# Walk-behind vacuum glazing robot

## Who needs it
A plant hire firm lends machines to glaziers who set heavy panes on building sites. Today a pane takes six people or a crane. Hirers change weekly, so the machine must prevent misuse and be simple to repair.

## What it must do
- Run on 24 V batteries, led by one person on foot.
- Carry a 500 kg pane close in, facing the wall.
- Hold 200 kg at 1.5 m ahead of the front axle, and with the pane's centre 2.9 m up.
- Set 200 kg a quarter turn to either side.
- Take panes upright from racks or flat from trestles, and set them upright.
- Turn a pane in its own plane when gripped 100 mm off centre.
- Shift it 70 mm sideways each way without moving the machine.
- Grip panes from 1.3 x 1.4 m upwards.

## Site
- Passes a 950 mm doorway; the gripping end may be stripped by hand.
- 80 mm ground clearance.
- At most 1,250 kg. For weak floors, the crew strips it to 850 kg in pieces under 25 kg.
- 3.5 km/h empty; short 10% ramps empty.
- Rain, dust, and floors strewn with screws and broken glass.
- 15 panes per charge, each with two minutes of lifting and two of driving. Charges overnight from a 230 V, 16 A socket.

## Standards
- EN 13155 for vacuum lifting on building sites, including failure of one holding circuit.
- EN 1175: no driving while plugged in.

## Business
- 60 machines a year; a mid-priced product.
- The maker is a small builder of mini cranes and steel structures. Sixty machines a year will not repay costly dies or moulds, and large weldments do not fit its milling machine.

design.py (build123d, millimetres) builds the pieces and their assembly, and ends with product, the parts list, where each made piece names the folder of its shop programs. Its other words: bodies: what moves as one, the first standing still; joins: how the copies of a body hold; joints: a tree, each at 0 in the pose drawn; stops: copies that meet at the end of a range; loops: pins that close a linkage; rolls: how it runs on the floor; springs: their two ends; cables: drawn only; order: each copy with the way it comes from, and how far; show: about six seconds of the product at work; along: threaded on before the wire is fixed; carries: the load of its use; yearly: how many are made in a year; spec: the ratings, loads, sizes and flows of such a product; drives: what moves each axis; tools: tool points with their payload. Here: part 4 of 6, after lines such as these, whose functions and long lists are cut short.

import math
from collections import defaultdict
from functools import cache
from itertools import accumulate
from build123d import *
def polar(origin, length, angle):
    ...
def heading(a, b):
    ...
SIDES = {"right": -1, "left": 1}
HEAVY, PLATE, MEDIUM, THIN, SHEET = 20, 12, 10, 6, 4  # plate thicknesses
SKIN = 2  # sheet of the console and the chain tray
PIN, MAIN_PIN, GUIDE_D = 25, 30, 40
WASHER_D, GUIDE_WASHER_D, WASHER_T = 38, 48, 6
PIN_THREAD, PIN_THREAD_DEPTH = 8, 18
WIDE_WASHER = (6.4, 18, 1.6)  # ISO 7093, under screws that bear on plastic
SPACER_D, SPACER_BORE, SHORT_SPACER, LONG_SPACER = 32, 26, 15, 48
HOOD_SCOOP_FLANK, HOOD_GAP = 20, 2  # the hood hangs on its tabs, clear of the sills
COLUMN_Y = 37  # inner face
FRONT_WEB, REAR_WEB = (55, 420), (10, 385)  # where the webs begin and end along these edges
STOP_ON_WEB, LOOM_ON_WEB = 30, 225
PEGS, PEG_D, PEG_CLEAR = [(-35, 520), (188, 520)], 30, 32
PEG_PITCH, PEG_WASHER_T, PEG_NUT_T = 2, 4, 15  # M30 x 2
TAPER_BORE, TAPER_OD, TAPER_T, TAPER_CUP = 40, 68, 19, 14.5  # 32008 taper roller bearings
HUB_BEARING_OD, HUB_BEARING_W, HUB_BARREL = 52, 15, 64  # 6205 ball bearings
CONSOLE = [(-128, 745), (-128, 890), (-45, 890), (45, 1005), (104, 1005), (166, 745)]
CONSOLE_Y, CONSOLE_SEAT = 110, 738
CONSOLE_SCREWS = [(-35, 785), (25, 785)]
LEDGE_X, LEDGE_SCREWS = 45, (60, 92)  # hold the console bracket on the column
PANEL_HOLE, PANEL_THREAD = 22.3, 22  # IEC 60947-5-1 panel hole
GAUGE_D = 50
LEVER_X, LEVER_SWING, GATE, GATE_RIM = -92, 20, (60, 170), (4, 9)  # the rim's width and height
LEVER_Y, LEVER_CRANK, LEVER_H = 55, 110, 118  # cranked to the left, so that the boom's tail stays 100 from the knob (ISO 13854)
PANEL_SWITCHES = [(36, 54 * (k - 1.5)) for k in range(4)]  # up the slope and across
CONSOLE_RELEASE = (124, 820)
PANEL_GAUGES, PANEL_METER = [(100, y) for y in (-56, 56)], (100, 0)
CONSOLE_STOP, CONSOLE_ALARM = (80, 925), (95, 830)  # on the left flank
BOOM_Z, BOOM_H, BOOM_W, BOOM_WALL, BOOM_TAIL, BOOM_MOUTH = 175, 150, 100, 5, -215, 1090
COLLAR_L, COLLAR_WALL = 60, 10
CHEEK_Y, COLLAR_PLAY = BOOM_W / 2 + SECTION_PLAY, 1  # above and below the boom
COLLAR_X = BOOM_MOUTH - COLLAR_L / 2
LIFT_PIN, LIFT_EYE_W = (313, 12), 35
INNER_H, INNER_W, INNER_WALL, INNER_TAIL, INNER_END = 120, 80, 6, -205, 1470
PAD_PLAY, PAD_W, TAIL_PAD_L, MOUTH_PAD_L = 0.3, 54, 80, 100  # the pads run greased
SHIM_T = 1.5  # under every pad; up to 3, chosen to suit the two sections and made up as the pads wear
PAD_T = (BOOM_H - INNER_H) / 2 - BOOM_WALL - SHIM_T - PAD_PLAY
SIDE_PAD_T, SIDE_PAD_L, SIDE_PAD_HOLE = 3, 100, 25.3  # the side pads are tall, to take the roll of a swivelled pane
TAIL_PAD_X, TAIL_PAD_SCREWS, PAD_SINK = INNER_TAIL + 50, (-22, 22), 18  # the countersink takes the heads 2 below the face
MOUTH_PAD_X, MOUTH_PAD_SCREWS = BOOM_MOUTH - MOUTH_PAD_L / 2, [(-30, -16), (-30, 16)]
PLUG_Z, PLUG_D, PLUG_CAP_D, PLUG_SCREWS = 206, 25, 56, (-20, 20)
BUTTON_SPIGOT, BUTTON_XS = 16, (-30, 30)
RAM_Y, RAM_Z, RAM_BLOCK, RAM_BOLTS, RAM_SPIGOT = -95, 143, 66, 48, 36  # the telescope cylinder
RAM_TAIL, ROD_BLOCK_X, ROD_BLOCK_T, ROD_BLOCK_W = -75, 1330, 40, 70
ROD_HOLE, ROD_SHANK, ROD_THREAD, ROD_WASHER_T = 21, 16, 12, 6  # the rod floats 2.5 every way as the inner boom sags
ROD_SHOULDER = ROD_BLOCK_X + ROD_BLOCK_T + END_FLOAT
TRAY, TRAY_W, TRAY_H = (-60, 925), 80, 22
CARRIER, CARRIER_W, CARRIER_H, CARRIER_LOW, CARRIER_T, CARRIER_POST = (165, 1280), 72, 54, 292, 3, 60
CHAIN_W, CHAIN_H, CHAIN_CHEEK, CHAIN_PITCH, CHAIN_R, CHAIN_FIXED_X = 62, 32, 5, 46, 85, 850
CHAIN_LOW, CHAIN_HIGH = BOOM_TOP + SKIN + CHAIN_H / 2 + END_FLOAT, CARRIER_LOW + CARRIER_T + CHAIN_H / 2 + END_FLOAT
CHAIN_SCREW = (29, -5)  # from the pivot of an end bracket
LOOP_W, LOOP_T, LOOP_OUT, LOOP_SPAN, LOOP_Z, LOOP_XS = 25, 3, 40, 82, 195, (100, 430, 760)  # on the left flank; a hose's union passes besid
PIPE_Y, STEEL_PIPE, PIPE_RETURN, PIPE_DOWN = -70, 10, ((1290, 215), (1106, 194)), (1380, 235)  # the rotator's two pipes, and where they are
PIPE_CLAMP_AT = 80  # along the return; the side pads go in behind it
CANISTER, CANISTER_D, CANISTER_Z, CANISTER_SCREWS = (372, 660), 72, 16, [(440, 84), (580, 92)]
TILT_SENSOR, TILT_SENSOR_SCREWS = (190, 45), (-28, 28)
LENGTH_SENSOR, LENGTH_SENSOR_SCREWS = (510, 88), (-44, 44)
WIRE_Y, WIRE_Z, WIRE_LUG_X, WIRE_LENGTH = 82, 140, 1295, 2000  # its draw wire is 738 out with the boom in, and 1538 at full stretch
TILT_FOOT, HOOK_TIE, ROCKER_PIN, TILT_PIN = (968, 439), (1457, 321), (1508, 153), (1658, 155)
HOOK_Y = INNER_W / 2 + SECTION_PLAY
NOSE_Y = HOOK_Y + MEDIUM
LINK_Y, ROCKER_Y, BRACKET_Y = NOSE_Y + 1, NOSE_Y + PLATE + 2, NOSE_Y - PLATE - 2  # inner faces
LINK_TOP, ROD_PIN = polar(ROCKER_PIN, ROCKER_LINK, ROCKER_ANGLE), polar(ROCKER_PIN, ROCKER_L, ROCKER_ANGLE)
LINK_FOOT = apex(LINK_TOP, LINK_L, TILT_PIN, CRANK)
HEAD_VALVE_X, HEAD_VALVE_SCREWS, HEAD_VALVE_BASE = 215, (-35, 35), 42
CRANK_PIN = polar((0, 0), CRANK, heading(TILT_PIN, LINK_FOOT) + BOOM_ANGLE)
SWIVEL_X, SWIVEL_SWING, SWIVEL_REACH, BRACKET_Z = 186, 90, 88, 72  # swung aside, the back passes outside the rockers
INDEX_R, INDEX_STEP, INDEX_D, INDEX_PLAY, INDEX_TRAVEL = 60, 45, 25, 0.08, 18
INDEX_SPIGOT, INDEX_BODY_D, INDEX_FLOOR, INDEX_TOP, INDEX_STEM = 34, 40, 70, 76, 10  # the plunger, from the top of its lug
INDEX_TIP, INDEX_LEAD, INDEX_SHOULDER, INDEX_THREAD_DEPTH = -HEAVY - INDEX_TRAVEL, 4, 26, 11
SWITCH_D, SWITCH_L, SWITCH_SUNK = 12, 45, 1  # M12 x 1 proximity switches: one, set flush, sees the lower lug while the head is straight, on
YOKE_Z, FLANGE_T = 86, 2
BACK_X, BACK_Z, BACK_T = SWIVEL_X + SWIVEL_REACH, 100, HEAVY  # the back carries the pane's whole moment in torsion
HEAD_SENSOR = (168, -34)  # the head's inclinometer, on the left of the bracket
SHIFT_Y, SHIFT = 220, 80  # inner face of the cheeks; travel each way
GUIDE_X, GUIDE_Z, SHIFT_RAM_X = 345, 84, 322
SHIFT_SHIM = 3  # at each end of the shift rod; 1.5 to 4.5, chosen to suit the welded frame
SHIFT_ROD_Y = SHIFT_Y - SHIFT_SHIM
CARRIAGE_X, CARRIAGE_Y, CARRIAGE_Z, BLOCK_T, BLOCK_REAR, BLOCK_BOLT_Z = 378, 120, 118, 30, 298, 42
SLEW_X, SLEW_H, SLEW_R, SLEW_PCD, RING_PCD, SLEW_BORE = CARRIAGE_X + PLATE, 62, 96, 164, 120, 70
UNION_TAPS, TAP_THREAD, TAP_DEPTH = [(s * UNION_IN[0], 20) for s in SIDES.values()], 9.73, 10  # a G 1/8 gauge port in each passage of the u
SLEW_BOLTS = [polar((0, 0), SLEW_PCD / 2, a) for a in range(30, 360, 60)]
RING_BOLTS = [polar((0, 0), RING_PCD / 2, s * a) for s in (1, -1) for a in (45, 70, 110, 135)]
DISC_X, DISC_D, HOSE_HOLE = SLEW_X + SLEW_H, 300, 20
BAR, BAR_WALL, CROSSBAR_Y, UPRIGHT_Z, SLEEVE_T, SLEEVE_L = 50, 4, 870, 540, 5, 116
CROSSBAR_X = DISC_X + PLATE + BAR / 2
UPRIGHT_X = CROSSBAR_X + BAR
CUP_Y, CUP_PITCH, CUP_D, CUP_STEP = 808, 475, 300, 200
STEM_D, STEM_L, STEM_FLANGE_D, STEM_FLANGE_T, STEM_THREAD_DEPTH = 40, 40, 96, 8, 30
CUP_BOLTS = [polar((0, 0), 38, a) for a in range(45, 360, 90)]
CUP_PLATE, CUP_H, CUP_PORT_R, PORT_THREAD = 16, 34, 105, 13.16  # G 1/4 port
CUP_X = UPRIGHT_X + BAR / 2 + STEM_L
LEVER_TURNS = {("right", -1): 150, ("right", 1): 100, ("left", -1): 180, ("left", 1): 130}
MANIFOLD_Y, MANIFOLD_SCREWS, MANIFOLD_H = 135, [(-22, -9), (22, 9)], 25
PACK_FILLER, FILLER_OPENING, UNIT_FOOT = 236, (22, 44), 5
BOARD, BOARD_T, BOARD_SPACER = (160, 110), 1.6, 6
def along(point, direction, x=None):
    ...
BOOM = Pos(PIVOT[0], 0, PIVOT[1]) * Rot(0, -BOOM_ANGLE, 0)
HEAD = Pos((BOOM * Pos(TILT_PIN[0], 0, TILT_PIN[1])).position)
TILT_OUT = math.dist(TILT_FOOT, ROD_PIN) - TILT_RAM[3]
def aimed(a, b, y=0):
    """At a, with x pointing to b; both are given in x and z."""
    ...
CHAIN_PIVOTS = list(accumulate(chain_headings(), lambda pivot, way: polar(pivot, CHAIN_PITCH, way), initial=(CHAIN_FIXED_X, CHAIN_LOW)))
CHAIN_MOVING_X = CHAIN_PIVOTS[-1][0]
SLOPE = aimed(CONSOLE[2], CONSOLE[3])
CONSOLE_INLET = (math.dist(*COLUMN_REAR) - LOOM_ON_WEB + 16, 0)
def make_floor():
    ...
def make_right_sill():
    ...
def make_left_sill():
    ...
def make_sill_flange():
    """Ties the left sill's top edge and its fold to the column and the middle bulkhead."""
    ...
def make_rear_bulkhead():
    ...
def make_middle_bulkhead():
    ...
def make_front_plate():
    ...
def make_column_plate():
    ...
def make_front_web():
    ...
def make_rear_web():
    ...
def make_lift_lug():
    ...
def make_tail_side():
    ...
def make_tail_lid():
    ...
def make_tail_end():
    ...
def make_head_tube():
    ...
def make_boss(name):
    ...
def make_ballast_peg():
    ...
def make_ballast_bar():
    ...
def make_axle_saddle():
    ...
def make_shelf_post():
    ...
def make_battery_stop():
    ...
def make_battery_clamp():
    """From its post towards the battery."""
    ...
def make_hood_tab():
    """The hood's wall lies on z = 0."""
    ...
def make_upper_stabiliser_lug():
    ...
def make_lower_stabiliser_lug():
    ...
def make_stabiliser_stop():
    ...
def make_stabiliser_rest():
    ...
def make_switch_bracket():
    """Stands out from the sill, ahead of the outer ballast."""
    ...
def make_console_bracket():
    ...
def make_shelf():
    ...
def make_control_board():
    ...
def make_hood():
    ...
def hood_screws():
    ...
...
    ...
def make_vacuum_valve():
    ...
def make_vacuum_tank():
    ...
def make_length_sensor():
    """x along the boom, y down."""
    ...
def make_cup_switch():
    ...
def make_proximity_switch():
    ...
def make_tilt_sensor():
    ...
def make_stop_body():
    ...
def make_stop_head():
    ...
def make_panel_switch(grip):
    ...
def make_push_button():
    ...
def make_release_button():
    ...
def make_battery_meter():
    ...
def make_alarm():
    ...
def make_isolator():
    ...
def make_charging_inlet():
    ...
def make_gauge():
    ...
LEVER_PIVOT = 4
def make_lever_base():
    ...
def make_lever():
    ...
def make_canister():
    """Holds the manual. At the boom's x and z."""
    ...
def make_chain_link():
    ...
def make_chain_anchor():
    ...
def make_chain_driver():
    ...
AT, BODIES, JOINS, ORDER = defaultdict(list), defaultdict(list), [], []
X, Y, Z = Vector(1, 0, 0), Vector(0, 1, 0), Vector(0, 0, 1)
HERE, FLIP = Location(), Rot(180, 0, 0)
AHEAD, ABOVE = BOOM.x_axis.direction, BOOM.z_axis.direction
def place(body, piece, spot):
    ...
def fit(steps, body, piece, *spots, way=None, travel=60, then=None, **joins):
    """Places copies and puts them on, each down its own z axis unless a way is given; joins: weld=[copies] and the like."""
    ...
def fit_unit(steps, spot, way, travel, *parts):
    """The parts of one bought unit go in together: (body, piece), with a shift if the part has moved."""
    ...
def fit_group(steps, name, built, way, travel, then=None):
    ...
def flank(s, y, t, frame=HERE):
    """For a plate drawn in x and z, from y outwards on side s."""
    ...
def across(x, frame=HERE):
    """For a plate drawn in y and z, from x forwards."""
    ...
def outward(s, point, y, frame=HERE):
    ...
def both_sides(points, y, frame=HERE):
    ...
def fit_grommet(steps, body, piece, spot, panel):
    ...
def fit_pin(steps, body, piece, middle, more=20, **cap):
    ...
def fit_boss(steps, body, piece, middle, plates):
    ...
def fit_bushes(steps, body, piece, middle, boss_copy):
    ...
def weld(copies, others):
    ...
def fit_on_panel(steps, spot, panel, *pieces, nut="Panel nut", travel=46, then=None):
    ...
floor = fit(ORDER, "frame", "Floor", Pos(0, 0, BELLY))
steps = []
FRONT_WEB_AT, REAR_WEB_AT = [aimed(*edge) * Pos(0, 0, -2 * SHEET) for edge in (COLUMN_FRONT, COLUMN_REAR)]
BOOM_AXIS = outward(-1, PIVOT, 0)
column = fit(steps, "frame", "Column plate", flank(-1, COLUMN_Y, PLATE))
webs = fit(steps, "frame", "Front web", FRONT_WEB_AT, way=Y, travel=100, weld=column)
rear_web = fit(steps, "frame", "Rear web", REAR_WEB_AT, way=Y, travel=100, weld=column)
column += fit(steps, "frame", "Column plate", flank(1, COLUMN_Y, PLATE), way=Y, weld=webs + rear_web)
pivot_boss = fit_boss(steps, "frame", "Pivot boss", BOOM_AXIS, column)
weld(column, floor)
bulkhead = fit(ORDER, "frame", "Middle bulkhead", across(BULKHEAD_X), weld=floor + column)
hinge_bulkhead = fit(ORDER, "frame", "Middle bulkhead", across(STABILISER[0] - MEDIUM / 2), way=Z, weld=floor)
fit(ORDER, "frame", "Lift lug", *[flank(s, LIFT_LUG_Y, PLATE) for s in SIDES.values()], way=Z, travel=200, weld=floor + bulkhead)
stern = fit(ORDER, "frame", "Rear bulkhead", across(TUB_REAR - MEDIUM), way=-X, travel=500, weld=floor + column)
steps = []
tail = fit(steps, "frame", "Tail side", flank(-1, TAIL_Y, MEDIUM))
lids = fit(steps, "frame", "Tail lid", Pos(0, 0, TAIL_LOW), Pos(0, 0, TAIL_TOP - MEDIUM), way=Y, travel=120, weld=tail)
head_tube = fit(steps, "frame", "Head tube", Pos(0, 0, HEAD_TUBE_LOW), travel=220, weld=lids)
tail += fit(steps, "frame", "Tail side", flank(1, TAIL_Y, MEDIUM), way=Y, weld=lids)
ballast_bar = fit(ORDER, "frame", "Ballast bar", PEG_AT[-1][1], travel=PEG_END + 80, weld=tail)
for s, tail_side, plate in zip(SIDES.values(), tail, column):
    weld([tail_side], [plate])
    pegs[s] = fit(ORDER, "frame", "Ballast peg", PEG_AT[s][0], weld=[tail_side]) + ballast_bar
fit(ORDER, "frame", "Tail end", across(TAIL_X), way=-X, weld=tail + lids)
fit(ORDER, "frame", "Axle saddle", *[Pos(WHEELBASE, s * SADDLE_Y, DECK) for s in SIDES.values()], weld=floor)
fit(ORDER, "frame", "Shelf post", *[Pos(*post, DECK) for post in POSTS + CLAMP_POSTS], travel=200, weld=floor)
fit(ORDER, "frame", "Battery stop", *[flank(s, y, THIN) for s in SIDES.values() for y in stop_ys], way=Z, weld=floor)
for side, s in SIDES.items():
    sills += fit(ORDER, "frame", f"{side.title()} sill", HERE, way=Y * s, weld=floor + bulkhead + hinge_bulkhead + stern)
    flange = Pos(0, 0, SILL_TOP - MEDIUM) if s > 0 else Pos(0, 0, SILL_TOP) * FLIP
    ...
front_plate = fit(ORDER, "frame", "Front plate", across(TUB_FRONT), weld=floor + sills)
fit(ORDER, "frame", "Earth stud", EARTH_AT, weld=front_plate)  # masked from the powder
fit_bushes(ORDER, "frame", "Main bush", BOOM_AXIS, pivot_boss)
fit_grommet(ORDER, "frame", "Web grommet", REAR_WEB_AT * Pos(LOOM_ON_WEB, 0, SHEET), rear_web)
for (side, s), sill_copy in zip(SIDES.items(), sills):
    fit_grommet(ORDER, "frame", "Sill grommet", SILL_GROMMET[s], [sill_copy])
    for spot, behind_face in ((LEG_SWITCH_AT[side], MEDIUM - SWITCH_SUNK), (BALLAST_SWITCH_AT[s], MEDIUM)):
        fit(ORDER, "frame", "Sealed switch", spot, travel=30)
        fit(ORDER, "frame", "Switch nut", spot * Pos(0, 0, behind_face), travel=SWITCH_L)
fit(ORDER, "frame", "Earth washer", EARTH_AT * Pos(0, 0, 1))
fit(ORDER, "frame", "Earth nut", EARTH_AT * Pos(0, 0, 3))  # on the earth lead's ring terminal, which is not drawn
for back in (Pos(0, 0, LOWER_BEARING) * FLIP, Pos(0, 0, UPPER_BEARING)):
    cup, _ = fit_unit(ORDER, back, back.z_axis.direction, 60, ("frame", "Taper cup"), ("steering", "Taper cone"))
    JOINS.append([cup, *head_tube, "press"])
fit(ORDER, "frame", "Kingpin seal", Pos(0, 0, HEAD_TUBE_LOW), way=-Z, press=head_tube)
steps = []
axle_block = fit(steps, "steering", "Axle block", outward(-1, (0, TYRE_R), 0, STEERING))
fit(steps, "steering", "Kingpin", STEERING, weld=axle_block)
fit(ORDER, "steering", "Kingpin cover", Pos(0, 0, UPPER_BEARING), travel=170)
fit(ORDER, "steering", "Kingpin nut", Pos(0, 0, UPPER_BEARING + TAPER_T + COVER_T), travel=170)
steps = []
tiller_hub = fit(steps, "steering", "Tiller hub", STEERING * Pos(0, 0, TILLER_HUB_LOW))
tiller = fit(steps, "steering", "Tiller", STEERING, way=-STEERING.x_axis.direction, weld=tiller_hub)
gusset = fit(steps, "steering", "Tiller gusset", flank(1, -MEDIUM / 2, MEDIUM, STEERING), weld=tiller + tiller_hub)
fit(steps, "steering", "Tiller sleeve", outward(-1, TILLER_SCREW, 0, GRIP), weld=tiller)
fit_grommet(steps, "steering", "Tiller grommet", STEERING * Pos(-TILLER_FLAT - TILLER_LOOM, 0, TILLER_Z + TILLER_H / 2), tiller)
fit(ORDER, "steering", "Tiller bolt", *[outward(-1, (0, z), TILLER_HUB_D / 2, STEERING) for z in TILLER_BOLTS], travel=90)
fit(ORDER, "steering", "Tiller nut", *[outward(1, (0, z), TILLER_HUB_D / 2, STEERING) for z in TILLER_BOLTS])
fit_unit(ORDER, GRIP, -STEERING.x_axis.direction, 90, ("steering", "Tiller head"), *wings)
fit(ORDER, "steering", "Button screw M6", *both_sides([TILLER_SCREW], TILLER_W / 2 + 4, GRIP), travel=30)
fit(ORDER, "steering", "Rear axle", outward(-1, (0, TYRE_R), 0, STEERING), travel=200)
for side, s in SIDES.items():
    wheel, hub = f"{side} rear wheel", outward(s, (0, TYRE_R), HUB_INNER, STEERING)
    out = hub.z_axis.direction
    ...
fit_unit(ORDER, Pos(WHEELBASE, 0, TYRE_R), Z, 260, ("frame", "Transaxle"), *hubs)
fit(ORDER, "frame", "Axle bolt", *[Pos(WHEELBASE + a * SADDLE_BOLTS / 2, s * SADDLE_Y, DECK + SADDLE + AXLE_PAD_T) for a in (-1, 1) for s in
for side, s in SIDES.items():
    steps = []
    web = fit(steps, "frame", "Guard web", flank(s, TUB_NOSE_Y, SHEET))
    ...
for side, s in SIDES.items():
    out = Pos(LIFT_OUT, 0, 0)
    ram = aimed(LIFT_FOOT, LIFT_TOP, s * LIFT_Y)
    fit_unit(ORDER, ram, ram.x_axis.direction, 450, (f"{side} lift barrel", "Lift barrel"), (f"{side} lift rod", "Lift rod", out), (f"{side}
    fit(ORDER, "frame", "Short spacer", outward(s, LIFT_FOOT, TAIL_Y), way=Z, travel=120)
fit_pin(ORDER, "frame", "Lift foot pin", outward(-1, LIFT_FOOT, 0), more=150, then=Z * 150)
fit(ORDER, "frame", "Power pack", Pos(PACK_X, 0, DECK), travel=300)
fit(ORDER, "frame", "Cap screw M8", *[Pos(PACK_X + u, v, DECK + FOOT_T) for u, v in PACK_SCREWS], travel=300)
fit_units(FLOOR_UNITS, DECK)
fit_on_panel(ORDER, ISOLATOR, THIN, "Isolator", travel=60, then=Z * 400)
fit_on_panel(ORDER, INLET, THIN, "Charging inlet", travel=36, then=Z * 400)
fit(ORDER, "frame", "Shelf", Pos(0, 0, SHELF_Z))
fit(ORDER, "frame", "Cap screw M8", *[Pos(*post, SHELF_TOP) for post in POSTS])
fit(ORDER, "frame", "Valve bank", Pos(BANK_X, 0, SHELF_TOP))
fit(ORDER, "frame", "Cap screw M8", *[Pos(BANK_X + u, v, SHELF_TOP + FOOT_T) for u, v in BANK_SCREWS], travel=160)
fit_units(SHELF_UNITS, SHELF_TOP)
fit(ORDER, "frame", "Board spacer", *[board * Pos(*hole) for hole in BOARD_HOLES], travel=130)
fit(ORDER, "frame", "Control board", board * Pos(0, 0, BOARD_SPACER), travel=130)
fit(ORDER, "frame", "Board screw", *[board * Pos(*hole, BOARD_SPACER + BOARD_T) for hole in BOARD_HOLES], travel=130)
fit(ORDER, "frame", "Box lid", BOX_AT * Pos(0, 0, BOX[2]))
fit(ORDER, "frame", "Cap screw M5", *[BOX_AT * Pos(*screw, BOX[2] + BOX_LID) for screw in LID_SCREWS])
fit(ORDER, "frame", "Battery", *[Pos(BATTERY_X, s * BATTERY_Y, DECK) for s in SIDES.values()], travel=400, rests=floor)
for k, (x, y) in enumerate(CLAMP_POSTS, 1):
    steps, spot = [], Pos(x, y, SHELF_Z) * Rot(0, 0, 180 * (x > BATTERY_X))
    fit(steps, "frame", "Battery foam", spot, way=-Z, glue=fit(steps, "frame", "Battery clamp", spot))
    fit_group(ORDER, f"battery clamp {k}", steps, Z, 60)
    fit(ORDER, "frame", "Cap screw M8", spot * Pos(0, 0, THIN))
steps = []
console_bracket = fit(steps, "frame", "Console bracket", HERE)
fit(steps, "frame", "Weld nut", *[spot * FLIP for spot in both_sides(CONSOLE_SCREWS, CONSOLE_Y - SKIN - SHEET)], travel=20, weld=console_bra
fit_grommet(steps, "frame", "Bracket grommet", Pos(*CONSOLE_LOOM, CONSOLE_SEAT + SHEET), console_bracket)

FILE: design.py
fit_group(ORDER, "console bracket", steps, -X, 50, Z * 500)
fit(ORDER, "frame", "Cap screw M6", *[Pos(x, s * (COLUMN_Y + PLATE / 2), CONSOLE_SEAT + SHEET) for x in LEDGE_SCREWS for s in SIDES.values()], travel=480)
steps = []
console = fit(steps, "frame", "Console top", HERE)
console += fit(steps, "frame", "Console front", aimed(CONSOLE[4], CONSOLE[5]) * Pos(0, 0, -SKIN), weld=console)
for side, s in SIDES.items():
    console_side_copy = fit(steps, "frame", f"{side.title()} console side", flank(s, CONSOLE_Y - SKIN, SKIN), way=Y * s, weld=console)
    fit(steps, "frame", "Console flank", flank(s, CONSOLE_Y, SKIN), way=Y * s, weld=console_side_copy)
fit_grommet(steps, "frame", "Console grommet", aimed(CONSOLE[4], CONSOLE[5]) * Pos(*CONSOLE_INLET), console[1:])
LEVER_AT = Pos(LEVER_X, LEVER_Y, CONSOLE[1][1])
fit_on_panel(steps, LEVER_AT, SKIN, "Lever base", ("lever", "Lever", Pos(0, 0, LEVER_PIVOT)))
for piece, point in zip(("Key switch", "Selector", "Grip button", "Release button", "Battery meter"), (*PANEL_SWITCHES, PANEL_METER)):
    fit_on_panel(steps, SLOPE * Pos(*point), SKIN, piece)
fit_on_panel(steps, outward(-1, CONSOLE_RELEASE, CONSOLE_Y), SKIN, "Release button")
for point in PANEL_GAUGES:
    fit_on_panel(steps, SLOPE * Pos(*point), SKIN, "Vacuum gauge", nut="Gauge ring")
fit_on_panel(steps, outward(1, CONSOLE_STOP, CONSOLE_Y), SKIN, "Stop body", "Stop head")
fit_on_panel(steps, outward(1, CONSOLE_ALARM, CONSOLE_Y), SKIN, "Alarm")
fit_group(ORDER, "console", steps, Vector(-0.3, 0, 1).normalized(), 120, X * -60)
fit(ORDER, "frame", "Button screw M8", *both_sides(CONSOLE_SCREWS, CONSOLE_Y + SKIN), travel=30)

COLUMN_STOP = FRONT_WEB_AT * Pos(FRONT_WEB[0] + STOP_ON_WEB, 0, SHEET)
fit_on_panel(ORDER, COLUMN_STOP, SHEET, "Stop body", "Stop head")
fit(ORDER, "frame", "Hood", Pos(0, 0, HOOD_GAP), travel=260, then=X * 300)
fit(ORDER, "frame", "Hood washer", *hood_screws(), travel=20)
fit(ORDER, "frame", "Hood screw", *[spot * Pos(0, 0, WIDE_WASHER[2]) for spot in hood_screws()], travel=30)

# Outer boom; its cheeks are welded to their boss and rings, and bored, before they go on the tube
outer = []
BOOM_MIDDLE, LIFT_AXIS = BOOM * Pos(0, 0, BOOM_Z), outward(-1, LIFT_PIN, 0, BOOM)
boom, collar = fit(outer, "boom", "Boom tube", BOOM), []
for s in SIDES.values():
    collar += fit(outer, "boom", "Boom collar", BOOM_MIDDLE * Pos(COLLAR_X, 0, 0) * Rot(0, 0, 90 - 90 * s), way=Y * s, travel=120, weld=boom + collar)
fit(outer, "boom", "Boom cap", across(BOOM_TAIL - SHEET, BOOM), way=-AHEAD, weld=boom)
fit(outer, "boom", "Cylinder block", across(RAM_FLANGE_X, BOOM), way=-Y, weld=collar[:1])
fit(outer, "boom", "Chain tray", BOOM, weld=boom)
fit(outer, "boom", "Hose loop", *[outward(1, (x, LOOP_Z), BOOM_W / 2 + LOOP_OUT, BOOM) * FLIP for x in LOOP_XS], way=Y, weld=boom)
steps = []
cheeks = fit(steps, "boom", "Right cheek", flank(-1, CHEEK_Y, PLATE, BOOM))
cheeks += fit(steps, "boom", "Left cheek", flank(1, CHEEK_Y, PLATE, BOOM), way=Y, weld=fit_boss(steps, "boom", "Lift boss", LIFT_AXIS, cheeks))
for s, plate in zip(SIDES.values(), cheeks):
    fit(steps, "boom", "Pivot ring", outward(s, (0, 0), CHEEK_Y + PLATE, BOOM), weld=[plate])
fit_group(outer, "cheeks", steps, -ABOVE, 60)
weld(cheeks, boom)
fit(outer, "boom", "Canister", BOOM, way=-ABOVE, travel=150)
fit(outer, "boom", "Canister screw", *[outward(1, screw, CHEEK_Y + PLATE, BOOM) for screw in CANISTER_SCREWS])
for piece, point, screws in (("Tilt sensor", TILT_SENSOR, TILT_SENSOR_SCREWS), ("Length sensor", LENGTH_SENSOR, LENGTH_SENSOR_SCREWS)):
    spot = outward(1, point, CHEEK_Y + PLATE, BOOM)
    fit(outer, "boom", piece, spot)
    fit(outer, "boom", "Cap screw M5", *[spot * Pos(x, 0, UNIT_FOOT) for x in screws])

# Inner boom; its nose is welded and bored before it goes on the tube
nose = []
ROCKER_AXIS = outward(-1, ROCKER_PIN, 0, BOOM)
hooks = fit(nose, "inner boom", "Hook plate", flank(-1, HOOK_Y, MEDIUM, BOOM))
noses = fit(nose, "inner boom", "Nose plate", flank(-1, NOSE_Y, PLATE, BOOM), way=-Y, weld=hooks)
nose_boss = fit_boss(nose, "inner boom", "Wide boss", ROCKER_AXIS, noses)
noses += fit(nose, "inner boom", "Nose plate", flank(1, NOSE_Y, PLATE, BOOM), way=Y, weld=nose_boss)
hooks += fit(nose, "inner boom", "Hook plate", flank(1, HOOK_Y, MEDIUM, BOOM), way=-AHEAD, travel=150, weld=noses[1:])
steps = []
inner = fit(steps, "inner boom", "Inner tube", BOOM)
fit(steps, "inner boom", "Inner cap", across(INNER_END, BOOM), weld=inner)
post = fit(steps, "inner boom", "Carrier post", BOOM * Pos(CARRIER[1] - CARRIER_POST / 2 - 4, 0, BOOM_Z + INNER_H / 2), weld=inner)
carrier = fit(steps, "inner boom", "Chain carrier", BOOM, weld=post)
fit_group(steps, "nose", nose, AHEAD, 600)
weld(hooks, inner)
fit(steps, "inner boom", "Rod block", across(ROD_BLOCK_X, BOOM), way=-Y, weld=hooks[:1])
fit(steps, "inner boom", "Wire lug", across(WIRE_LUG_X, BOOM), way=Y, weld=hooks[1:])
fit(steps, "inner boom", "Tall pipe clamp", outward(-1, polar(PIPE_RETURN[0], PIPE_CLAMP_AT, heading(*PIPE_RETURN)), INNER_W / 2, BOOM) * Rot(0, 0, heading(*PIPE_RETURN)), weld=inner)
fit(steps, "inner boom", "Pipe clamp", outward(-1, PIPE_DOWN, NOSE_Y, BOOM) * Rot(0, 0, 90), weld=hooks[:1])
fit_bushes(steps, "inner boom", "Bush", ROCKER_AXIS, nose_boss)
for turn in (HERE, FLIP):
    shim = BOOM_MIDDLE * turn * Pos(TAIL_PAD_X, 0, INNER_H / 2)
    fit(steps, "inner boom", "Tail shim", shim, travel=30)
    fit(steps, "inner boom", "Tail pad", shim * Pos(0, 0, SHIM_T), travel=30)
    fit(steps, "inner boom", "Pad screw", *[shim * Pos(x, 0, SHIM_T + PAD_T - PAD_SINK / 2 + 1.12 * 6) for x in TAIL_PAD_SCREWS], travel=30)
for s in SIDES.values():
    shim = outward(s, (TAIL_PAD_X, BOOM_Z), INNER_W / 2, BOOM)
    fit(steps, "inner boom", "Tail side shim", shim, travel=30)
    fit(steps, "inner boom", "Side button", *[shim * Pos(x, 0, SHIM_T) for x in BUTTON_XS], travel=30, press=inner)
    fit(steps, "inner boom", "Tail side pad", shim * Pos(0, 0, SHIM_T), travel=30)
fit_group(outer, "inner boom", steps, AHEAD, BOOM_MOUTH - INNER_TAIL + 30)
for level, turn in (("upper", HERE), ("lower", FLIP)):
    steps, wall = [], BOOM_MIDDLE * turn * Pos(MOUTH_PAD_X, 0, BOOM_H / 2)
    shim = wall * Pos(0, 0, -BOOM_WALL - SHIM_T)
    pad = fit(steps, "boom", "Mouth pad", shim * Pos(0, 0, -PAD_T))
    fit(steps, "boom", "Insert", *[shim * Pos(*screw) for screw in MOUTH_PAD_SCREWS], travel=20, press=pad)  # knurled, and set in hot
    fit(steps, "boom", "Mouth shim", shim, travel=20)
    fit_group(outer, f"{level} pad", steps, AHEAD, MOUTH_PAD_L + 10, Y * 120)
    fit(outer, "boom", "Button screw M6", *[wall * Pos(*screw) for screw in MOUTH_PAD_SCREWS], travel=14, then=Y * 120)
for s in SIDES.values():
    shim_y, middle = BOOM_W / 2 - BOOM_WALL - SHIM_T, BOOM_MIDDLE * Pos(MOUTH_PAD_X, 0, 0)
    for piece, y, t in (("Mouth side shim", shim_y, SHIM_T), ("Mouth side pad", shim_y - SIDE_PAD_T, SIDE_PAD_T)):
        fit(outer, "boom", piece, flank(s, y, t, middle), way=AHEAD, travel=SIDE_PAD_L + 2, then=-ABOVE * 150)
    face = outward(s, (COLLAR_X, PLUG_Z), BOOM_W / 2 + COLLAR_WALL, BOOM)
    fit(outer, "boom", "Side plug", face * FLIP, way=Y * s)
    fit(outer, "boom", "Plug cap", face)
    fit(outer, "boom", "Button screw M6", *[face * Pos(x, 0, SHEET) for x in PLUG_SCREWS], travel=30)
RAM = BOOM * Pos(0, RAM_Y, RAM_Z)
barrel, valve, _ = fit_unit(outer, RAM, -AHEAD, 420, ("boom", "Telescope barrel"), ("boom", "Telescope valve"), ("inner boom", "Telescope rod"))
JOINS.append([valve, barrel, "weld"])  # the cylinder is bought with its valve on the barrel
fit(outer, "boom", "Cylinder bolt", *[across(BOOM_MOUTH, BOOM) * Pos(*hole) for hole in RAM_HOLES], travel=80)
fit(outer, "inner boom", "Rod washer", across(ROD_SHOULDER, RAM), travel=40)
fit(outer, "inner boom", "Rod nut", across(ROD_SHOULDER + ROD_WASHER_T, RAM), travel=40)
JOINS.append([place("inner boom", "Carrier band", BOOM), *carrier, "clamp"])
outer.append({"put": ["Carrier band-1"], "in_place": "wound"})
CHAIN_LINKS = [BOOM * aimed(a, b) for a, b in zip(CHAIN_PIVOTS, CHAIN_PIVOTS[1:])]
chain = [place("boom", "Chain anchor", CHAIN_LINKS[0] * Pos(-CHAIN_PITCH, 0, 0))]
chain += [place(f"chain {k}", "Chain link", spot) for k, spot in enumerate(CHAIN_LINKS, 1)]
chain += [place("inner boom", "Chain driver", CHAIN_LINKS[-1] * Pos(CHAIN_PITCH, 0, 0))]
outer += [{"put": [link], "in_place": "opened"} for link in chain]  # the chain is bought snapped together and laid in as one
fit(outer, "boom", "Chain screw", *both_sides([(CHAIN_FIXED_X + CHAIN_SCREW[0], CHAIN_LOW + CHAIN_SCREW[1])], TRAY_W / 2, BOOM), travel=30)
fit(outer, "inner boom", "Chain screw", *both_sides([(CHAIN_MOVING_X + CHAIN_SCREW[0], CHAIN_HIGH + CHAIN_SCREW[1])], CARRIER_W / 2, BOOM), travel=30)
fit_group(ORDER, "boom", outer, Z, 200)
fit_pin(ORDER, "boom", "Boom pin", BOOM_AXIS)
fit_pin(ORDER, "boom", "Lift top pin", LIFT_AXIS)

# Wrist
steps = []
TILT_AXIS, CRANK_AXIS, SWIVEL_AXIS = outward(-1, (0, 0), 0, HEAD), outward(-1, CRANK_PIN, 0, HEAD), HEAD * Pos(SWIVEL_X, 0, 0)
plates = fit(steps, "bracket", "Bracket side", flank(-1, BRACKET_Y, PLATE, HEAD))
index_plates = []
for piece, turn in (("Index plate", HERE), ("Swivel plate", FLIP)):
    index_plates += fit(steps, "bracket", piece, SWIVEL_AXIS * turn * Pos(0, 0, BRACKET_Z), weld=plates)
swivel_boss = fit_boss(steps, "bracket", "Swivel boss", SWIVEL_AXIS, index_plates)
plates += fit(steps, "bracket", "Bracket side", flank(1, BRACKET_Y, PLATE, HEAD), way=Y, weld=index_plates)
bosses = [fit_boss(steps, "bracket", "Narrow boss", axis, plates) for axis in (TILT_AXIS, CRANK_AXIS)]
for axis, boss_copy in zip((TILT_AXIS, CRANK_AXIS), bosses):
    fit_bushes(steps, "bracket", "Bush", axis, boss_copy)
fit_bushes(steps, "bracket", "Flanged bush", SWIVEL_AXIS, swivel_boss)
HEAD_SENSOR_AT = outward(1, HEAD_SENSOR, BRACKET_Y + PLATE, HEAD)
fit(steps, "bracket", "Tilt sensor", HEAD_SENSOR_AT)
fit(steps, "bracket", "Cap screw M5", *[HEAD_SENSOR_AT * Pos(x, 0, UNIT_FOOT) for x in TILT_SENSOR_SCREWS])
fit_group(ORDER, "bracket", steps, X, 120)
fit_pin(ORDER, "inner boom", "Tilt pin", TILT_AXIS)
steps = []
LINK_AXIS, ROD_AXIS = outward(-1, LINK_TOP, 0, BOOM), outward(-1, ROD_PIN, 0, BOOM)
links = fit(steps, "link", "Link", flank(-1, LINK_Y, PLATE, BOOM * aimed(LINK_TOP, LINK_FOOT)))
link_boss = fit_boss(steps, "link", "Wide boss", LINK_AXIS, links)
fit(steps, "link", "Link", flank(1, LINK_Y, PLATE, BOOM * aimed(LINK_TOP, LINK_FOOT)), way=Y, weld=link_boss)
fit_bushes(steps, "link", "Bush", LINK_AXIS, link_boss)
fit_group(ORDER, "link", steps, Z, 120)
fit_pin(ORDER, "link", "Link pin", CRANK_AXIS)
for s in SIDES.values():
    fit(ORDER, "rocker", "Rocker", flank(s, ROCKER_Y, PLATE, BOOM * aimed(ROCKER_PIN, ROD_PIN)), way=Y * s)
fit_pin(ORDER, "rocker", "Rocker pin", ROCKER_AXIS)
fit_pin(ORDER, "rocker", "Rocker pin", LINK_AXIS)
fit(ORDER, "inner boom", "Hook spacer", outward(-1, HOOK_TIE, -HOOK_Y, BOOM), way=ABOVE, travel=180)
fit_pin(ORDER, "inner boom", "Hook pin", outward(-1, HOOK_TIE, 0, BOOM))
TILT_RAM_AT = BOOM * aimed(TILT_FOOT, ROD_PIN)
fit_unit(ORDER, TILT_RAM_AT, ABOVE, 100, ("tilt barrel", "Tilt barrel"), ("tilt rod", "Tilt rod", Pos(TILT_OUT, 0, 0)))
fit(ORDER, "inner boom", "Short spacer", *both_sides([TILT_FOOT], HOOK_Y - SHORT_SPACER, BOOM), way=ABOVE, travel=80)
fit_pin(ORDER, "inner boom", "Hook pin", outward(-1, TILT_FOOT, 0, BOOM))
fit(ORDER, "rocker", "Short spacer", *both_sides([ROD_PIN], ROCKER_Y - SHORT_SPACER, BOOM), way=ABOVE, travel=80)
fit_pin(ORDER, "rocker", "Rocker pin", ROD_AXIS)
HEAD_VALVE_AT = TILT_RAM_AT * Pos(HEAD_VALVE_X, 0, HEAD_VALVE_UP)
fit(ORDER, "tilt barrel", "Head valve", HEAD_VALVE_AT)
fit(ORDER, "tilt barrel", "Valve screw", *[HEAD_VALVE_AT * Pos(x, 0, HEAD_VALVE_BASE) for x in HEAD_VALVE_SCREWS], travel=170)

# Swivel, side shift and rotator
steps = []
back = fit(steps, "shift frame", "Shift back", across(BACK_X, HEAD))
upper_lug = fit(steps, "shift frame", "Upper yoke lug", SWIVEL_AXIS * Pos(0, 0, YOKE_Z), way=-X, weld=back)
fit(steps, "shift frame", "Lower yoke lug", SWIVEL_AXIS * Pos(0, 0, -YOKE_Z - HEAVY), way=-X, weld=back)
fit(steps, "shift frame", "Shift cheek", *[flank(s, SHIFT_Y, PLATE, HEAD) for s in SIDES.values()], way=X, weld=back)
INDEX_AT = SWIVEL_AXIS * Pos(INDEX_R, 0, YOKE_Z + HEAVY)
fit(steps, "shift frame", "Index body", INDEX_AT, weld=upper_lug)
fit_group(ORDER, "shift frame", steps, X, 140)
fit_pin(ORDER, "shift frame", "Swivel pin", SWIVEL_AXIS)
SPRING_SEATS = [INDEX_AT * Pos(0, 0, z) for z in (INDEX_SHOULDER, INDEX_FLOOR)]
for body, piece, spot in (("shift frame", "Index spring", SPRING_SEATS[0]), ("index pin", "Index pin", INDEX_AT)):
    fit(ORDER, body, piece, spot, way=-Z, travel=118, then=Y * 300)  # they go up through the middle index hole
fit(ORDER, "index pin", "Index knob", INDEX_AT * Pos(0, 0, INDEX_TOP))
SWITCH_AT = SWIVEL_AXIS * Pos(INDEX_R, 0, -BRACKET_Z)
fit(ORDER, "bracket", "Swivel switch", SWITCH_AT * Pos(0, 0, -PLATE), travel=20, then=Y * 300)
fit(ORDER, "bracket", "Switch nut", SWITCH_AT, travel=SWITCH_L, then=Y * 300)
steps = []
SLEW_AT = across(SLEW_X, HEAD)
fit(steps, "carriage", "Carriage plate", across(CARRIAGE_X, HEAD))
fit_unit(steps, SLEW_AT, X, 40, ("carriage", "Slew housing"), ("cup frame", "Slew ring"))
fit(steps, "carriage", "Cup switch", *[SLEW_AT * Pos(*tap) * FLIP for tap in UNION_TAPS])
fit(steps, "carriage", "Slew screw", *[across(CARRIAGE_X, HEAD) * Pos(*bolt) * FLIP for bolt in SLEW_BOLTS])
SHIFT_RAM_AT = outward(-1, (SHIFT_RAM_X, 0), 0, HEAD)
for s in SIDES.values():
    if s > 0:
        fit_unit(steps, SHIFT_RAM_AT, Y, 360, ("carriage", "Shift barrel"), ("shift frame", "Shift rod"))
    carriage_block = fit(steps, "carriage", "Carriage block", flank(s, CARRIAGE_Y - BLOCK_T, BLOCK_T, HEAD), way=Y * s, travel=150)
    fit(steps, "carriage", "Guide bush", *[outward(s, (GUIDE_X, z), CARRIAGE_Y, HEAD) for z in (-GUIDE_Z, GUIDE_Z)], press=carriage_block)
    fit(steps, "carriage", "Cap screw M10", *[SLEW_AT * Pos(y, z) for y, z in BLOCK_BOLTS if y * s > 0], travel=90)
fit_group(ORDER, "carriage", steps, X, 130)
for z in (-GUIDE_Z, GUIDE_Z):
    fit_pin(ORDER, "shift frame", "Guide rod", outward(-1, (GUIDE_X, z), 0, HEAD), washer="Guide washer")
fit(ORDER, "shift frame", "Shift shim", *both_sides([(SHIFT_RAM_X, 0)], SHIFT_ROD_Y, HEAD), way=X, travel=80)
fit(ORDER, "shift frame", "Cap screw M10", *both_sides([(SHIFT_RAM_X, 0)], SHIFT_Y + PLATE, HEAD))

# Cup frame
steps = []
CROSSBAR_AT = across(CROSSBAR_X, HEAD)
crossbar = fit(steps, "cup frame", "Crossbar", CROSSBAR_AT, weld=fit(steps, "cup frame", "Hub disc", across(DISC_X, HEAD)))
fit(steps, "cup frame", "Crossbar tube", *[CROSSBAR_AT * Pos(x, 0, -BAR / 2) for x in UPRIGHT_SEATS], weld=crossbar)
fit_group(ORDER, "crossbar", steps, X, 60)
fit(ORDER, "cup frame", "Cap screw M10", *[across(DISC_X + PLATE, HEAD) * Pos(*bolt) for bolt in RING_BOLTS], travel=90)
MANIFOLDS, ELBOWS = {}, defaultdict(list)
for side, s in SIDES.items():
    MANIFOLDS[side] = CROSSBAR_AT * Pos(s * MANIFOLD_Y, 0, BAR / 2) * Rot(0, 0, 90 - 90 * s)
    fit(ORDER, "cup frame", "Manifold", MANIFOLDS[side])
    fit(ORDER, "cup frame", "Manifold screw", *[MANIFOLDS[side] * Pos(*screw, MANIFOLD_H) for screw in MANIFOLD_SCREWS])
    steps = []
    upright = fit(steps, "cup frame", "Upright", HEAD * along((UPRIGHT_X, s * CUP_Y, 0), X, Z))
    fit(steps, "cup frame", "Upright tube", *[CROSSBAR_AT * Pos(s * CUP_Y, k * CUP_PITCH, BAR / 2) for k in (-1, 0, 1)], weld=upright)
    sleeve = fit(steps, "cup frame", "Upright sleeve", CROSSBAR_AT * Pos(s * CUP_Y, 0, 0), way=-X, weld=upright)
    braces = [CROSSBAR_AT * along((s * CUP_Y, 0, BAR / 2 - THIN * (face > 0)), Z * face, X * s) for face in (-1, 1)]
    fit(steps, "cup frame", "Upright brace", *braces, way=-X, weld=upright + sleeve)
    fit_group(ORDER, f"{side} upright", steps, Y * s, 160)
    for k in (-1, 0, 1):
        steps = []
        cup = HEAD * along((CUP_X, s * CUP_Y, k * CUP_PITCH), -X, Y * -s)
        fit_unit(steps, cup, -X, 20, ("cup frame", "Cup plate"), ("cup frame", "Cup seal"))
        fit(steps, "cup frame", "Cup stem", cup)
        fit(steps, "cup frame", "Cup screw", *[cup * Pos(*bolt, STEM_FLANGE_T) for bolt in CUP_BOLTS])
        ELBOWS[side].append(cup * Pos(CUP_PORT_R, 0, -4) * Rot(0, 0, -35 * k * s))
        fit(steps, "cup frame", "Elbow", ELBOWS[side][-1])
        fit_group(ORDER, f"{side} cup {k + 2}", steps, X, 60)
        if k:
            fit(ORDER, "cup frame", "Clamp lever", cup * Pos(0, 0, STEM_L + BAR) * Rot(0, 0, LEVER_TURNS[side, k]), travel=90)
        else:
            fit(ORDER, "cup frame", "Upright bolt", cup * Pos(0, 0, STEM_L + 2 * BAR), travel=150)


if __name__ == "__main__":
    assembly = Compound(children=[
        AT["Floor"][0] * make_floor(),  # Floor-1
        *[at * make_column_plate() for at in AT["Column plate"]],  # Column plate
        AT["Front web"][0] * make_front_web(),  # Front web-1
        AT["Rear web"][0] * make_rear_web(),  # Rear web-1
        AT["Pivot boss"][0] * make_boss("Pivot boss"),  # Pivot boss-1
        *[at * make_middle_bulkhead() for at in AT["Middle bulkhead"]],  # Middle bulkhead
        *[at * make_lift_lug() for at in AT["Lift lug"]],  # Lift lug
        AT["Earth stud"][0] * make_earth_stud(),  # Earth stud-1
        AT["Rear bulkhead"][0] * make_rear_bulkhead(),  # Rear bulkhead-1
        *[at * make_tail_side() for at in AT["Tail side"]],  # Tail side
        *[at * make_ballast_peg() for at in AT["Ballast peg"]],  # Ballast peg
        AT["Ballast bar"][0] * make_ballast_bar(),  # Ballast bar-1
        *[at * make_tail_lid() for at in AT["Tail lid"]],  # Tail lid
        AT["Head tube"][0] * make_head_tube(),  # Head tube-1
        AT["Tail end"][0] * make_tail_end(),  # Tail end-1
        *[at * make_axle_saddle() for at in AT["Axle saddle"]],  # Axle saddle
        *[at * make_shelf_post() for at in AT["Shelf post"]],  # Shelf post
        *[at * make_battery_stop() for at in AT["Battery stop"]],  # Battery stop
        AT["Right sill"][0] * make_right_sill(),  # Right sill-1
        *[at * make_hood_tab() for at in AT["Hood tab"]],  # Hood tab
        *[at * make_sill_flange() for at in AT["Sill flange"]],  # Sill flange
        *[at * make_upper_stabiliser_lug() for at in AT["Upper stabiliser lug"]],  # Upper stabiliser lug
        *[at * make_lower_stabiliser_lug() for at in AT["Lower stabiliser lug"]],  # Lower stabiliser lug
        *[at * make_stabiliser_rest() for at in AT["Stabiliser rest"]],  # Stabiliser rest
        *[at * make_stabiliser_stop() for at in AT["Stabiliser stop"]],  # Stabiliser stop
        AT["Left sill"][0] * make_left_sill(),  # Left sill-1
        AT["Front plate"][0] * make_front_plate(),  # Front plate-1
        *[at * make_bush(MAIN_PIN) for at in AT["Main bush"]],  # Main bush
        AT["Web grommet"][0] * make_grommet("Web grommet"),  # Web grommet-1
        *[at * make_grommet("Sill grommet") for at in AT["Sill grommet"]],  # Sill grommet
        *[at * make_switch_bracket() for at in AT["Switch bracket"]],  # Switch bracket
        *[at * make_proximity_switch() for at in AT["Sealed switch"]],  # Sealed switch
        AT["Earth nut"][0] * make_nut(6, 10, 5.2, 1.8),  # Earth nut-1
        AT["Earth washer"][0] * make_ring(6.4, 11, 2),  # Earth washer-1
        *[at * make_taper_cup() for at in AT["Taper cup"]],  # Taper cup
        *[at * make_taper_cone() for at in AT["Taper cone"]],  # Taper cone
        AT["Kingpin seal"][0] * make_kingpin_seal(),  # Kingpin seal-1
        AT["Axle block"][0] * make_axle_block(),  # Axle block-1
        AT["Kingpin"][0] * make_kingpin(),  # Kingpin-1
        AT["Kingpin cover"][0] * make_kingpin_cover(),  # Kingpin cover-1
        AT["Kingpin nut"][0] * make_slotted_nut(TAPER_BORE, 58, 9),  # Kingpin nut-1
        AT["Tiller hub"][0] * make_tiller_hub(),  # Tiller hub-1
        AT["Tiller"][0] * make_tiller(),  # Tiller-1
        AT["Tiller gusset"][0] * make_tiller_gusset(),  # Tiller gusset-1
        AT["Tiller sleeve"][0] * make_tiller_sleeve(),  # Tiller sleeve-1
        AT["Tiller grommet"][0] * make_grommet("Tiller grommet"),  # Tiller grommet-1
        *[at * make_cap_screw(8, 80) for at in AT["Tiller bolt"]],  # Tiller bolt
        *[at * make_nut(8, 13, 6.8, 2.4) for at in AT["Tiller nut"]],  # Tiller nut
        AT["Tiller head"][0] * make_tiller_head(),  # Tiller head-1
        *[at * make_throttle() for at in AT["Throttle"]],  # Throttle
        *[at * make_button_screw(6, 12) for at in AT["Button screw M6"]],  # Button screw M6
        AT["Rear axle"][0] * make_pin("Rear axle"),  # Rear axle-1

        *[at * make_boss("Short spacer") for at in AT["Short spacer"]],  # Short spacer
        *[at * make_rear_hub() for at in AT["Rear hub"]],  # Rear hub
        *[at * make_ring(34, HUB_BEARING_OD, HUB_BEARING_W) for at in AT["Wheel bearing outer"]],  # Wheel bearing outer
        *[at * make_ring(PIN, 33.6, HUB_BEARING_W) for at in AT["Wheel bearing inner"]],  # Wheel bearing inner
        *[at * make_boss("Long spacer") for at in AT["Long spacer"]],  # Long spacer
        *[at * make_pin_washer(WASHER_D) for at in AT["Pin washer"]],  # Pin washer
        *[at * make_pin_washer(GUIDE_WASHER_D) for at in AT["Guide washer"]],  # Guide washer
        *[at * make_sunk_screw(PIN_THREAD, 20) for at in AT["Pin screw"]],  # Pin screw
        *[at * make_rear_rim() for at in AT["Rear rim"]],  # Rear rim
        *[at * make_rear_tyre() for at in AT["Rear tyre"]],  # Rear tyre
        *[at * make_wheel_bolt() for at in AT["Wheel bolt"]],  # Wheel bolt
        AT["Transaxle"][0] * make_transaxle(),  # Transaxle-1
        *[at * make_drive_hub() for at in AT["Drive hub"]],  # Drive hub
        *[at * make_cap_screw(12, 40) for at in AT["Axle bolt"]],  # Axle bolt
        *[at * make_guard_web() for at in AT["Guard web"]],  # Guard web
        *[at * make_guard() for at in AT["Guard"]],  # Guard
        *[at * make_button_screw(6, 10) for at in AT["Guard screw"]],  # Guard screw
        *[at * make_front_rim() for at in AT["Front rim"]],  # Front rim
        *[at * make_front_tyre() for at in AT["Front tyre"]],  # Front tyre
        *[at * make_stabiliser_arm() for at in AT["Stabiliser arm"]],  # Stabiliser arm
        *[at * make_roller_stub() for at in AT["Roller stub"]],  # Roller stub
        *[at * make_roller() for at in AT["Roller"]],  # Roller
        *[at * make_pin("Stabiliser pin") for at in AT["Stabiliser pin"]],  # Stabiliser pin
        *[at * make_lock_pin() for at in AT["Lock pin"]],  # Lock pin
        *[at * make_inner_ballast() for at in AT["Inner ballast"]],  # Inner ballast
        *[at * make_outer_ballast() for at in AT["Outer ballast"]],  # Outer ballast
        *[at * make_ring(PEG_D + 1, 56, PEG_WASHER_T) for at in AT["Peg washer"]],  # Peg washer
        *[at * make_nut(PEG_D, 46, PEG_NUT_T) for at in AT["Peg nut"]],  # Peg nut
        *[at * make_peg_clip() for at in AT["Peg clip"]],  # Peg clip
        *[at * make_lift_barrel() for at in AT["Lift barrel"]],  # Lift barrel
        *[at * make_lift_rod() for at in AT["Lift rod"]],  # Lift rod
        *[at * make_lift_rod_end() for at in AT["Lift rod end"]],  # Lift rod end
        AT["Lift foot pin"][0] * make_pin("Lift foot pin"),  # Lift foot pin-1
        *[at * make_battery() for at in AT["Battery"]],  # Battery
        *[at * make_battery_clamp() for at in AT["Battery clamp"]],  # Battery clamp
        *[at * make_battery_foam() for at in AT["Battery foam"]],  # Battery foam
        AT["Power pack"][0] * make_power_pack(),  # Power pack-1
        *[at * make_cap_screw(8, 16) for at in AT["Cap screw M8"]],  # Cap screw M8
        AT["Valve bank"][0] * make_valve_bank(),  # Valve bank-1
        AT["Isolator"][0] * make_isolator(),  # Isolator-1
        *[at * make_slotted_nut(PANEL_THREAD, 29, 6) for at in AT["Panel nut"]],  # Panel nut
        AT["Charging inlet"][0] * make_charging_inlet(),  # Charging inlet-1
        AT["Shelf"][0] * make_shelf(),  # Shelf-1
        AT["Traction controller"][0] * make_traction_controller(),  # Traction controller-1
        *[at * make_cap_screw(5, 10) for at in AT["Cap screw M5"]],  # Cap screw M5
        AT["Main contactor"][0] * make_main_contactor(),  # Main contactor-1
        AT["Fuse holder"][0] * make_fuse_holder(),  # Fuse holder-1
        AT["Charger"][0] * make_charger(),  # Charger-1
        *[at * make_vacuum_pump() for at in AT["Vacuum pump"]],  # Vacuum pump
        *[at * make_vacuum_valve() for at in AT["Vacuum valve"]],  # Vacuum valve
        *[at * make_vacuum_tank() for at in AT["Vacuum tank"]],  # Vacuum tank
        AT["Control box"][0] * make_control_box(),  # Control box-1
        AT["Box lid"][0] * make_box_lid(),  # Box lid-1
        *[at * make_ring(3.2, 6, BOARD_SPACER) for at in AT["Board spacer"]],  # Board spacer
        AT["Control board"][0] * make_control_board(),  # Control board-1
        *[at * make_cap_screw(3, 12) for at in AT["Board screw"]],  # Board screw
        AT["Console bracket"][0] * make_console_bracket(),  # Console bracket-1
        *[at * make_nut(8, 14, 6.5) for at in AT["Weld nut"]],  # Weld nut
        AT["Bracket grommet"][0] * make_grommet("Bracket grommet"),  # Bracket grommet-1
        *[at * make_cap_screw(6, 16) for at in AT["Cap screw M6"]],  # Cap screw M6
        AT["Console top"][0] * make_console_top(),  # Console top-1
        AT["Console front"][0] * make_console_front(),  # Console front-1
        AT["Right console side"][0] * make_right_console_side(),  # Right console side-1
        AT["Left console side"][0] * make_left_console_side(),  # Left console side-1
        AT["Console grommet"][0] * make_grommet("Console grommet"),  # Console grommet-1
        AT["Lever base"][0] * make_lever_base(),  # Lever base-1
        AT["Lever"][0] * make_lever(),  # Lever-1
        AT["Key switch"][0] * make_panel_switch(22),  # Key switch-1
        *[at * make_release_button() for at in AT["Release button"]],  # Release button
        AT["Grip button"][0] * make_push_button(),  # Grip button-1
        AT["Battery meter"][0] * make_battery_meter(),  # Battery meter-1
        AT["Alarm"][0] * make_alarm(),  # Alarm-1
        *[at * make_console_flank() for at in AT["Console flank"]],  # Console flank
        AT["Selector"][0] * make_panel_switch(26),  # Selector-1
        *[at * make_gauge() for at in AT["Vacuum gauge"]],  # Vacuum gauge
        *[at * make_slotted_nut(GAUGE_D, 60, 6) for at in AT["Gauge ring"]],  # Gauge ring
        *[at * make_stop_body() for at in AT["Stop body"]],  # Stop body
        *[at * make_stop_head() for at in AT["Stop head"]],  # Stop head
        *[at * make_button_screw(8, 16) for at in AT["Button screw M8"]],  # Button screw M8
        AT["Hood"][0] * make_hood(),  # Hood-1
        *[at * make_ring(*WIDE_WASHER) for at in AT["Hood washer"]],  # Hood washer
        *[at * make_ring_screw() for at in AT["Hood screw"]],  # Hood screw
        AT["Boom tube"][0] * make_boom_tube(),  # Boom tube-1
        *[at * make_boom_collar() for at in AT["Boom collar"]],  # Boom collar
        AT["Boom cap"][0] * make_boom_cap(),  # Boom cap-1
        AT["Cylinder block"][0] * make_cylinder_block(),  # Cylinder block-1
        AT["Chain tray"][0] * make_chain_tray(),  # Chain tray-1
        *[at * make_hose_loop() for at in AT["Hose loop"]],  # Hose loop
        AT["Right cheek"][0] * make_right_cheek(),  # Right cheek-1
        *[at * make_pivot_ring() for at in AT["Pivot ring"]],  # Pivot ring
        AT["Left cheek"][0] * make_left_cheek(),  # Left cheek-1
        AT["Lift boss"][0] * make_boss("Lift boss"),  # Lift boss-1
        AT["Canister"][0] * make_canister(),  # Canister-1
        *[at * make_cap_screw(6, 20) for at in AT["Canister screw"]],  # Canister screw
        *[at * make_tilt_sensor() for at in AT["Tilt sensor"]],  # Tilt sensor
        AT["Inner tube"][0] * make_inner_tube(),  # Inner tube-1
        AT["Inner cap"][0] * make_inner_cap(),  # Inner cap-1
        AT["Carrier post"][0] * make_carrier_post(),  # Carrier post-1
        AT["Chain carrier"][0] * make_chain_carrier(),  # Chain carrier-1
        *[at * make_hook_plate() for at in AT["Hook plate"]],  # Hook plate
        *[at * make_nose_plate() for at in AT["Nose plate"]],  # Nose plate
        AT["Rod block"][0] * make_rod_block(),  # Rod block-1
        AT["Tall pipe clamp"][0] * make_pipe_clamp(-PIPE_Y - INNER_W / 2),  # Tall pipe clamp-1
        AT["Pipe clamp"][0] * make_pipe_clamp(-PIPE_Y - NOSE_Y),  # Pipe clamp-1
        *[at * make_boss("Wide boss") for at in AT["Wide boss"]],  # Wide boss
        *[at * make_bush(PIN) for at in AT["Bush"]],  # Bush
        *[at * make_tail_pad() for at in AT["Tail pad"]],  # Tail pad
        *[at * make_sunk_screw(6, 16) for at in AT["Pad screw"]],  # Pad screw
        *[at * make_shim("Tail") for at in AT["Tail shim"]],  # Tail shim
        *[at * make_shim("Tail side") for at in AT["Tail side shim"]],  # Tail side shim
        *[at * make_shim("Mouth") for at in AT["Mouth shim"]],  # Mouth shim
        *[at * make_shim("Mouth side") for at in AT["Mouth side shim"]],  # Mouth side shim
        *[at * make_side_pad("Tail side") for at in AT["Tail side pad"]],  # Tail side pad
        *[at * make_side_pad("Mouth side") for at in AT["Mouth side pad"]],  # Mouth side pad
        AT["Length sensor"][0] * make_length_sensor(),  # Length sensor-1
        AT["Wire lug"][0] * make_wire_lug(),  # Wire lug-1
        AT["Carrier band"][0] * make_carrier_band(),  # Carrier band-1
        *[at * make_side_button() for at in AT["Side button"]],  # Side button
        *[at * make_mouth_pad() for at in AT["Mouth pad"]],  # Mouth pad
        *[at * make_insert() for at in AT["Insert"]],  # Insert
        *[at * make_side_plug() for at in AT["Side plug"]],  # Side plug
        *[at * make_plug_cap() for at in AT["Plug cap"]],  # Plug cap
        AT["Telescope barrel"][0] * make_telescope_barrel(),  # Telescope barrel-1
        AT["Telescope valve"][0] * make_telescope_valve(),  # Telescope valve-1
        AT["Telescope rod"][0] * make_telescope_rod(),  # Telescope rod-1
        *[at * make_cap_screw(8, 70) for at in AT["Cylinder bolt"]],  # Cylinder bolt
        AT["Rod washer"][0] * make_ring(ROD_THREAD + 1, 30, ROD_WASHER_T),  # Rod washer-1
        AT["Rod nut"][0] * make_nut(ROD_THREAD, 18, 10.8, 3.6),  # Rod nut-1
        AT["Chain anchor"][0] * make_chain_anchor(),  # Chain anchor-1
        *[at * make_chain_link() for at in AT["Chain link"]],  # Chain link
        AT["Chain driver"][0] * make_chain_driver(),  # Chain driver-1
        *[at * make_button_screw(6, 10) for at in AT["Chain screw"]],  # Chain screw
        AT["Boom pin"][0] * make_pin("Boom pin"),  # Boom pin-1
        AT["Lift top pin"][0] * make_pin("Lift top pin"),  # Lift top pin-1
        *[at * make_bracket_side() for at in AT["Bracket side"]],  # Bracket side
        AT["Index plate"][0] * make_index_plate(),  # Index plate-1
        AT["Swivel plate"][0] * make_swivel_plate(),  # Swivel plate-1
        AT["Swivel boss"][0] * make_boss("Swivel boss"),  # Swivel boss-1
        *[at * make_boss("Narrow boss") for at in AT["Narrow boss"]],  # Narrow boss
        *[at * make_flanged_bush() for at in AT["Flanged bush"]],  # Flanged bush
        AT["Tilt pin"][0] * make_pin("Tilt pin"),  # Tilt pin-1
        *[at * make_link() for at in AT["Link"]],  # Link
        AT["Link pin"][0] * make_pin("Link pin"),  # Link pin-1
        *[at * make_rocker() for at in AT["Rocker"]],  # Rocker
        *[at * make_pin("Rocker pin") for at in AT["Rocker pin"]],  # Rocker pin
        AT["Hook spacer"][0] * make_boss("Hook spacer"),  # Hook spacer-1
        *[at * make_pin("Hook pin") for at in AT["Hook pin"]],  # Hook pin
        AT["Tilt barrel"][0] * make_tilt_barrel(),  # Tilt barrel-1
        AT["Tilt rod"][0] * make_tilt_rod(),  # Tilt rod-1
        AT["Head valve"][0] * make_head_valve(),  # Head valve-1
        *[at * make_cap_screw(6, 50) for at in AT["Valve screw"]],  # Valve screw
        AT["Shift back"][0] * make_shift_back(),  # Shift back-1
        AT["Upper yoke lug"][0] * make_upper_yoke_lug(),  # Upper yoke lug-1
        AT["Lower yoke lug"][0] * make_lower_yoke_lug(),  # Lower yoke lug-1
        *[at * make_shift_cheek() for at in AT["Shift cheek"]],  # Shift cheek
        AT["Index body"][0] * make_index_body(),  # Index body-1
        AT["Swivel pin"][0] * make_pin("Swivel pin"),  # Swivel pin-1
        AT["Index spring"][0] * make_index_spring(),  # Index spring-1
        AT["Index pin"][0] * make_index_pin(),  # Index pin-1
        AT["Index knob"][0] * make_index_knob(),  # Index knob-1
        AT["Swivel switch"][0] * make_proximity_switch(),  # Swivel switch-1
        *[at * make_nut(SWITCH_D, 18, 6) for at in AT["Switch nut"]],  # Switch nut
        *[at * make_bush(GUIDE_D) for at in AT["Guide bush"]],  # Guide bush
        AT["Carriage plate"][0] * make_carriage_plate(),  # Carriage plate-1
        AT["Slew housing"][0] * make_slew_housing(),  # Slew housing-1
        AT["Slew ring"][0] * make_slew_ring(),  # Slew ring-1
        *[at * make_cup_switch() for at in AT["Cup switch"]],  # Cup switch
        *[at * make_cap_screw(10, 25) for at in AT["Slew screw"]],  # Slew screw
        *[at * make_carriage_block() for at in AT["Carriage block"]],  # Carriage block
        *[at * make_cap_screw(10, 30) for at in AT["Cap screw M10"]],  # Cap screw M10
        AT["Shift barrel"][0] * make_shift_barrel(),  # Shift barrel-1
        AT["Shift rod"][0] * make_shift_rod(),  # Shift rod-1
        *[at * make_ring(10.5, 20, SHIFT_SHIM) for at in AT["Shift shim"]],  # Shift shim
        *[at * make_pin("Guide rod") for at in AT["Guide rod"]],  # Guide rod
        AT["Hub disc"][0] * make_hub_disc(),  # Hub disc-1
        AT["Crossbar"][0] * make_crossbar(),  # Crossbar-1
        *[at * make_boss("Crossbar tube") for at in AT["Crossbar tube"]],  # Crossbar tube
        *[at * make_manifold() for at in AT["Manifold"]],  # Manifold
        *[at * make_cap_screw(5, 30) for at in AT["Manifold screw"]],  # Manifold screw
        *[at * make_upright() for at in AT["Upright"]],  # Upright
        *[at * make_boss("Upright tube") for at in AT["Upright tube"]],  # Upright tube
        *[at * make_upright_sleeve() for at in AT["Upright sleeve"]],  # Upright sleeve
        *[at * make_upright_brace() for at in AT["Upright brace"]],  # Upright brace
        *[at * make_cup_plate() for at in AT["Cup plate"]],  # Cup plate
        *[at * make_cup_seal() for at in AT["Cup seal"]],  # Cup seal
        *[at * make_cup_stem() for at in AT["Cup stem"]],  # Cup stem
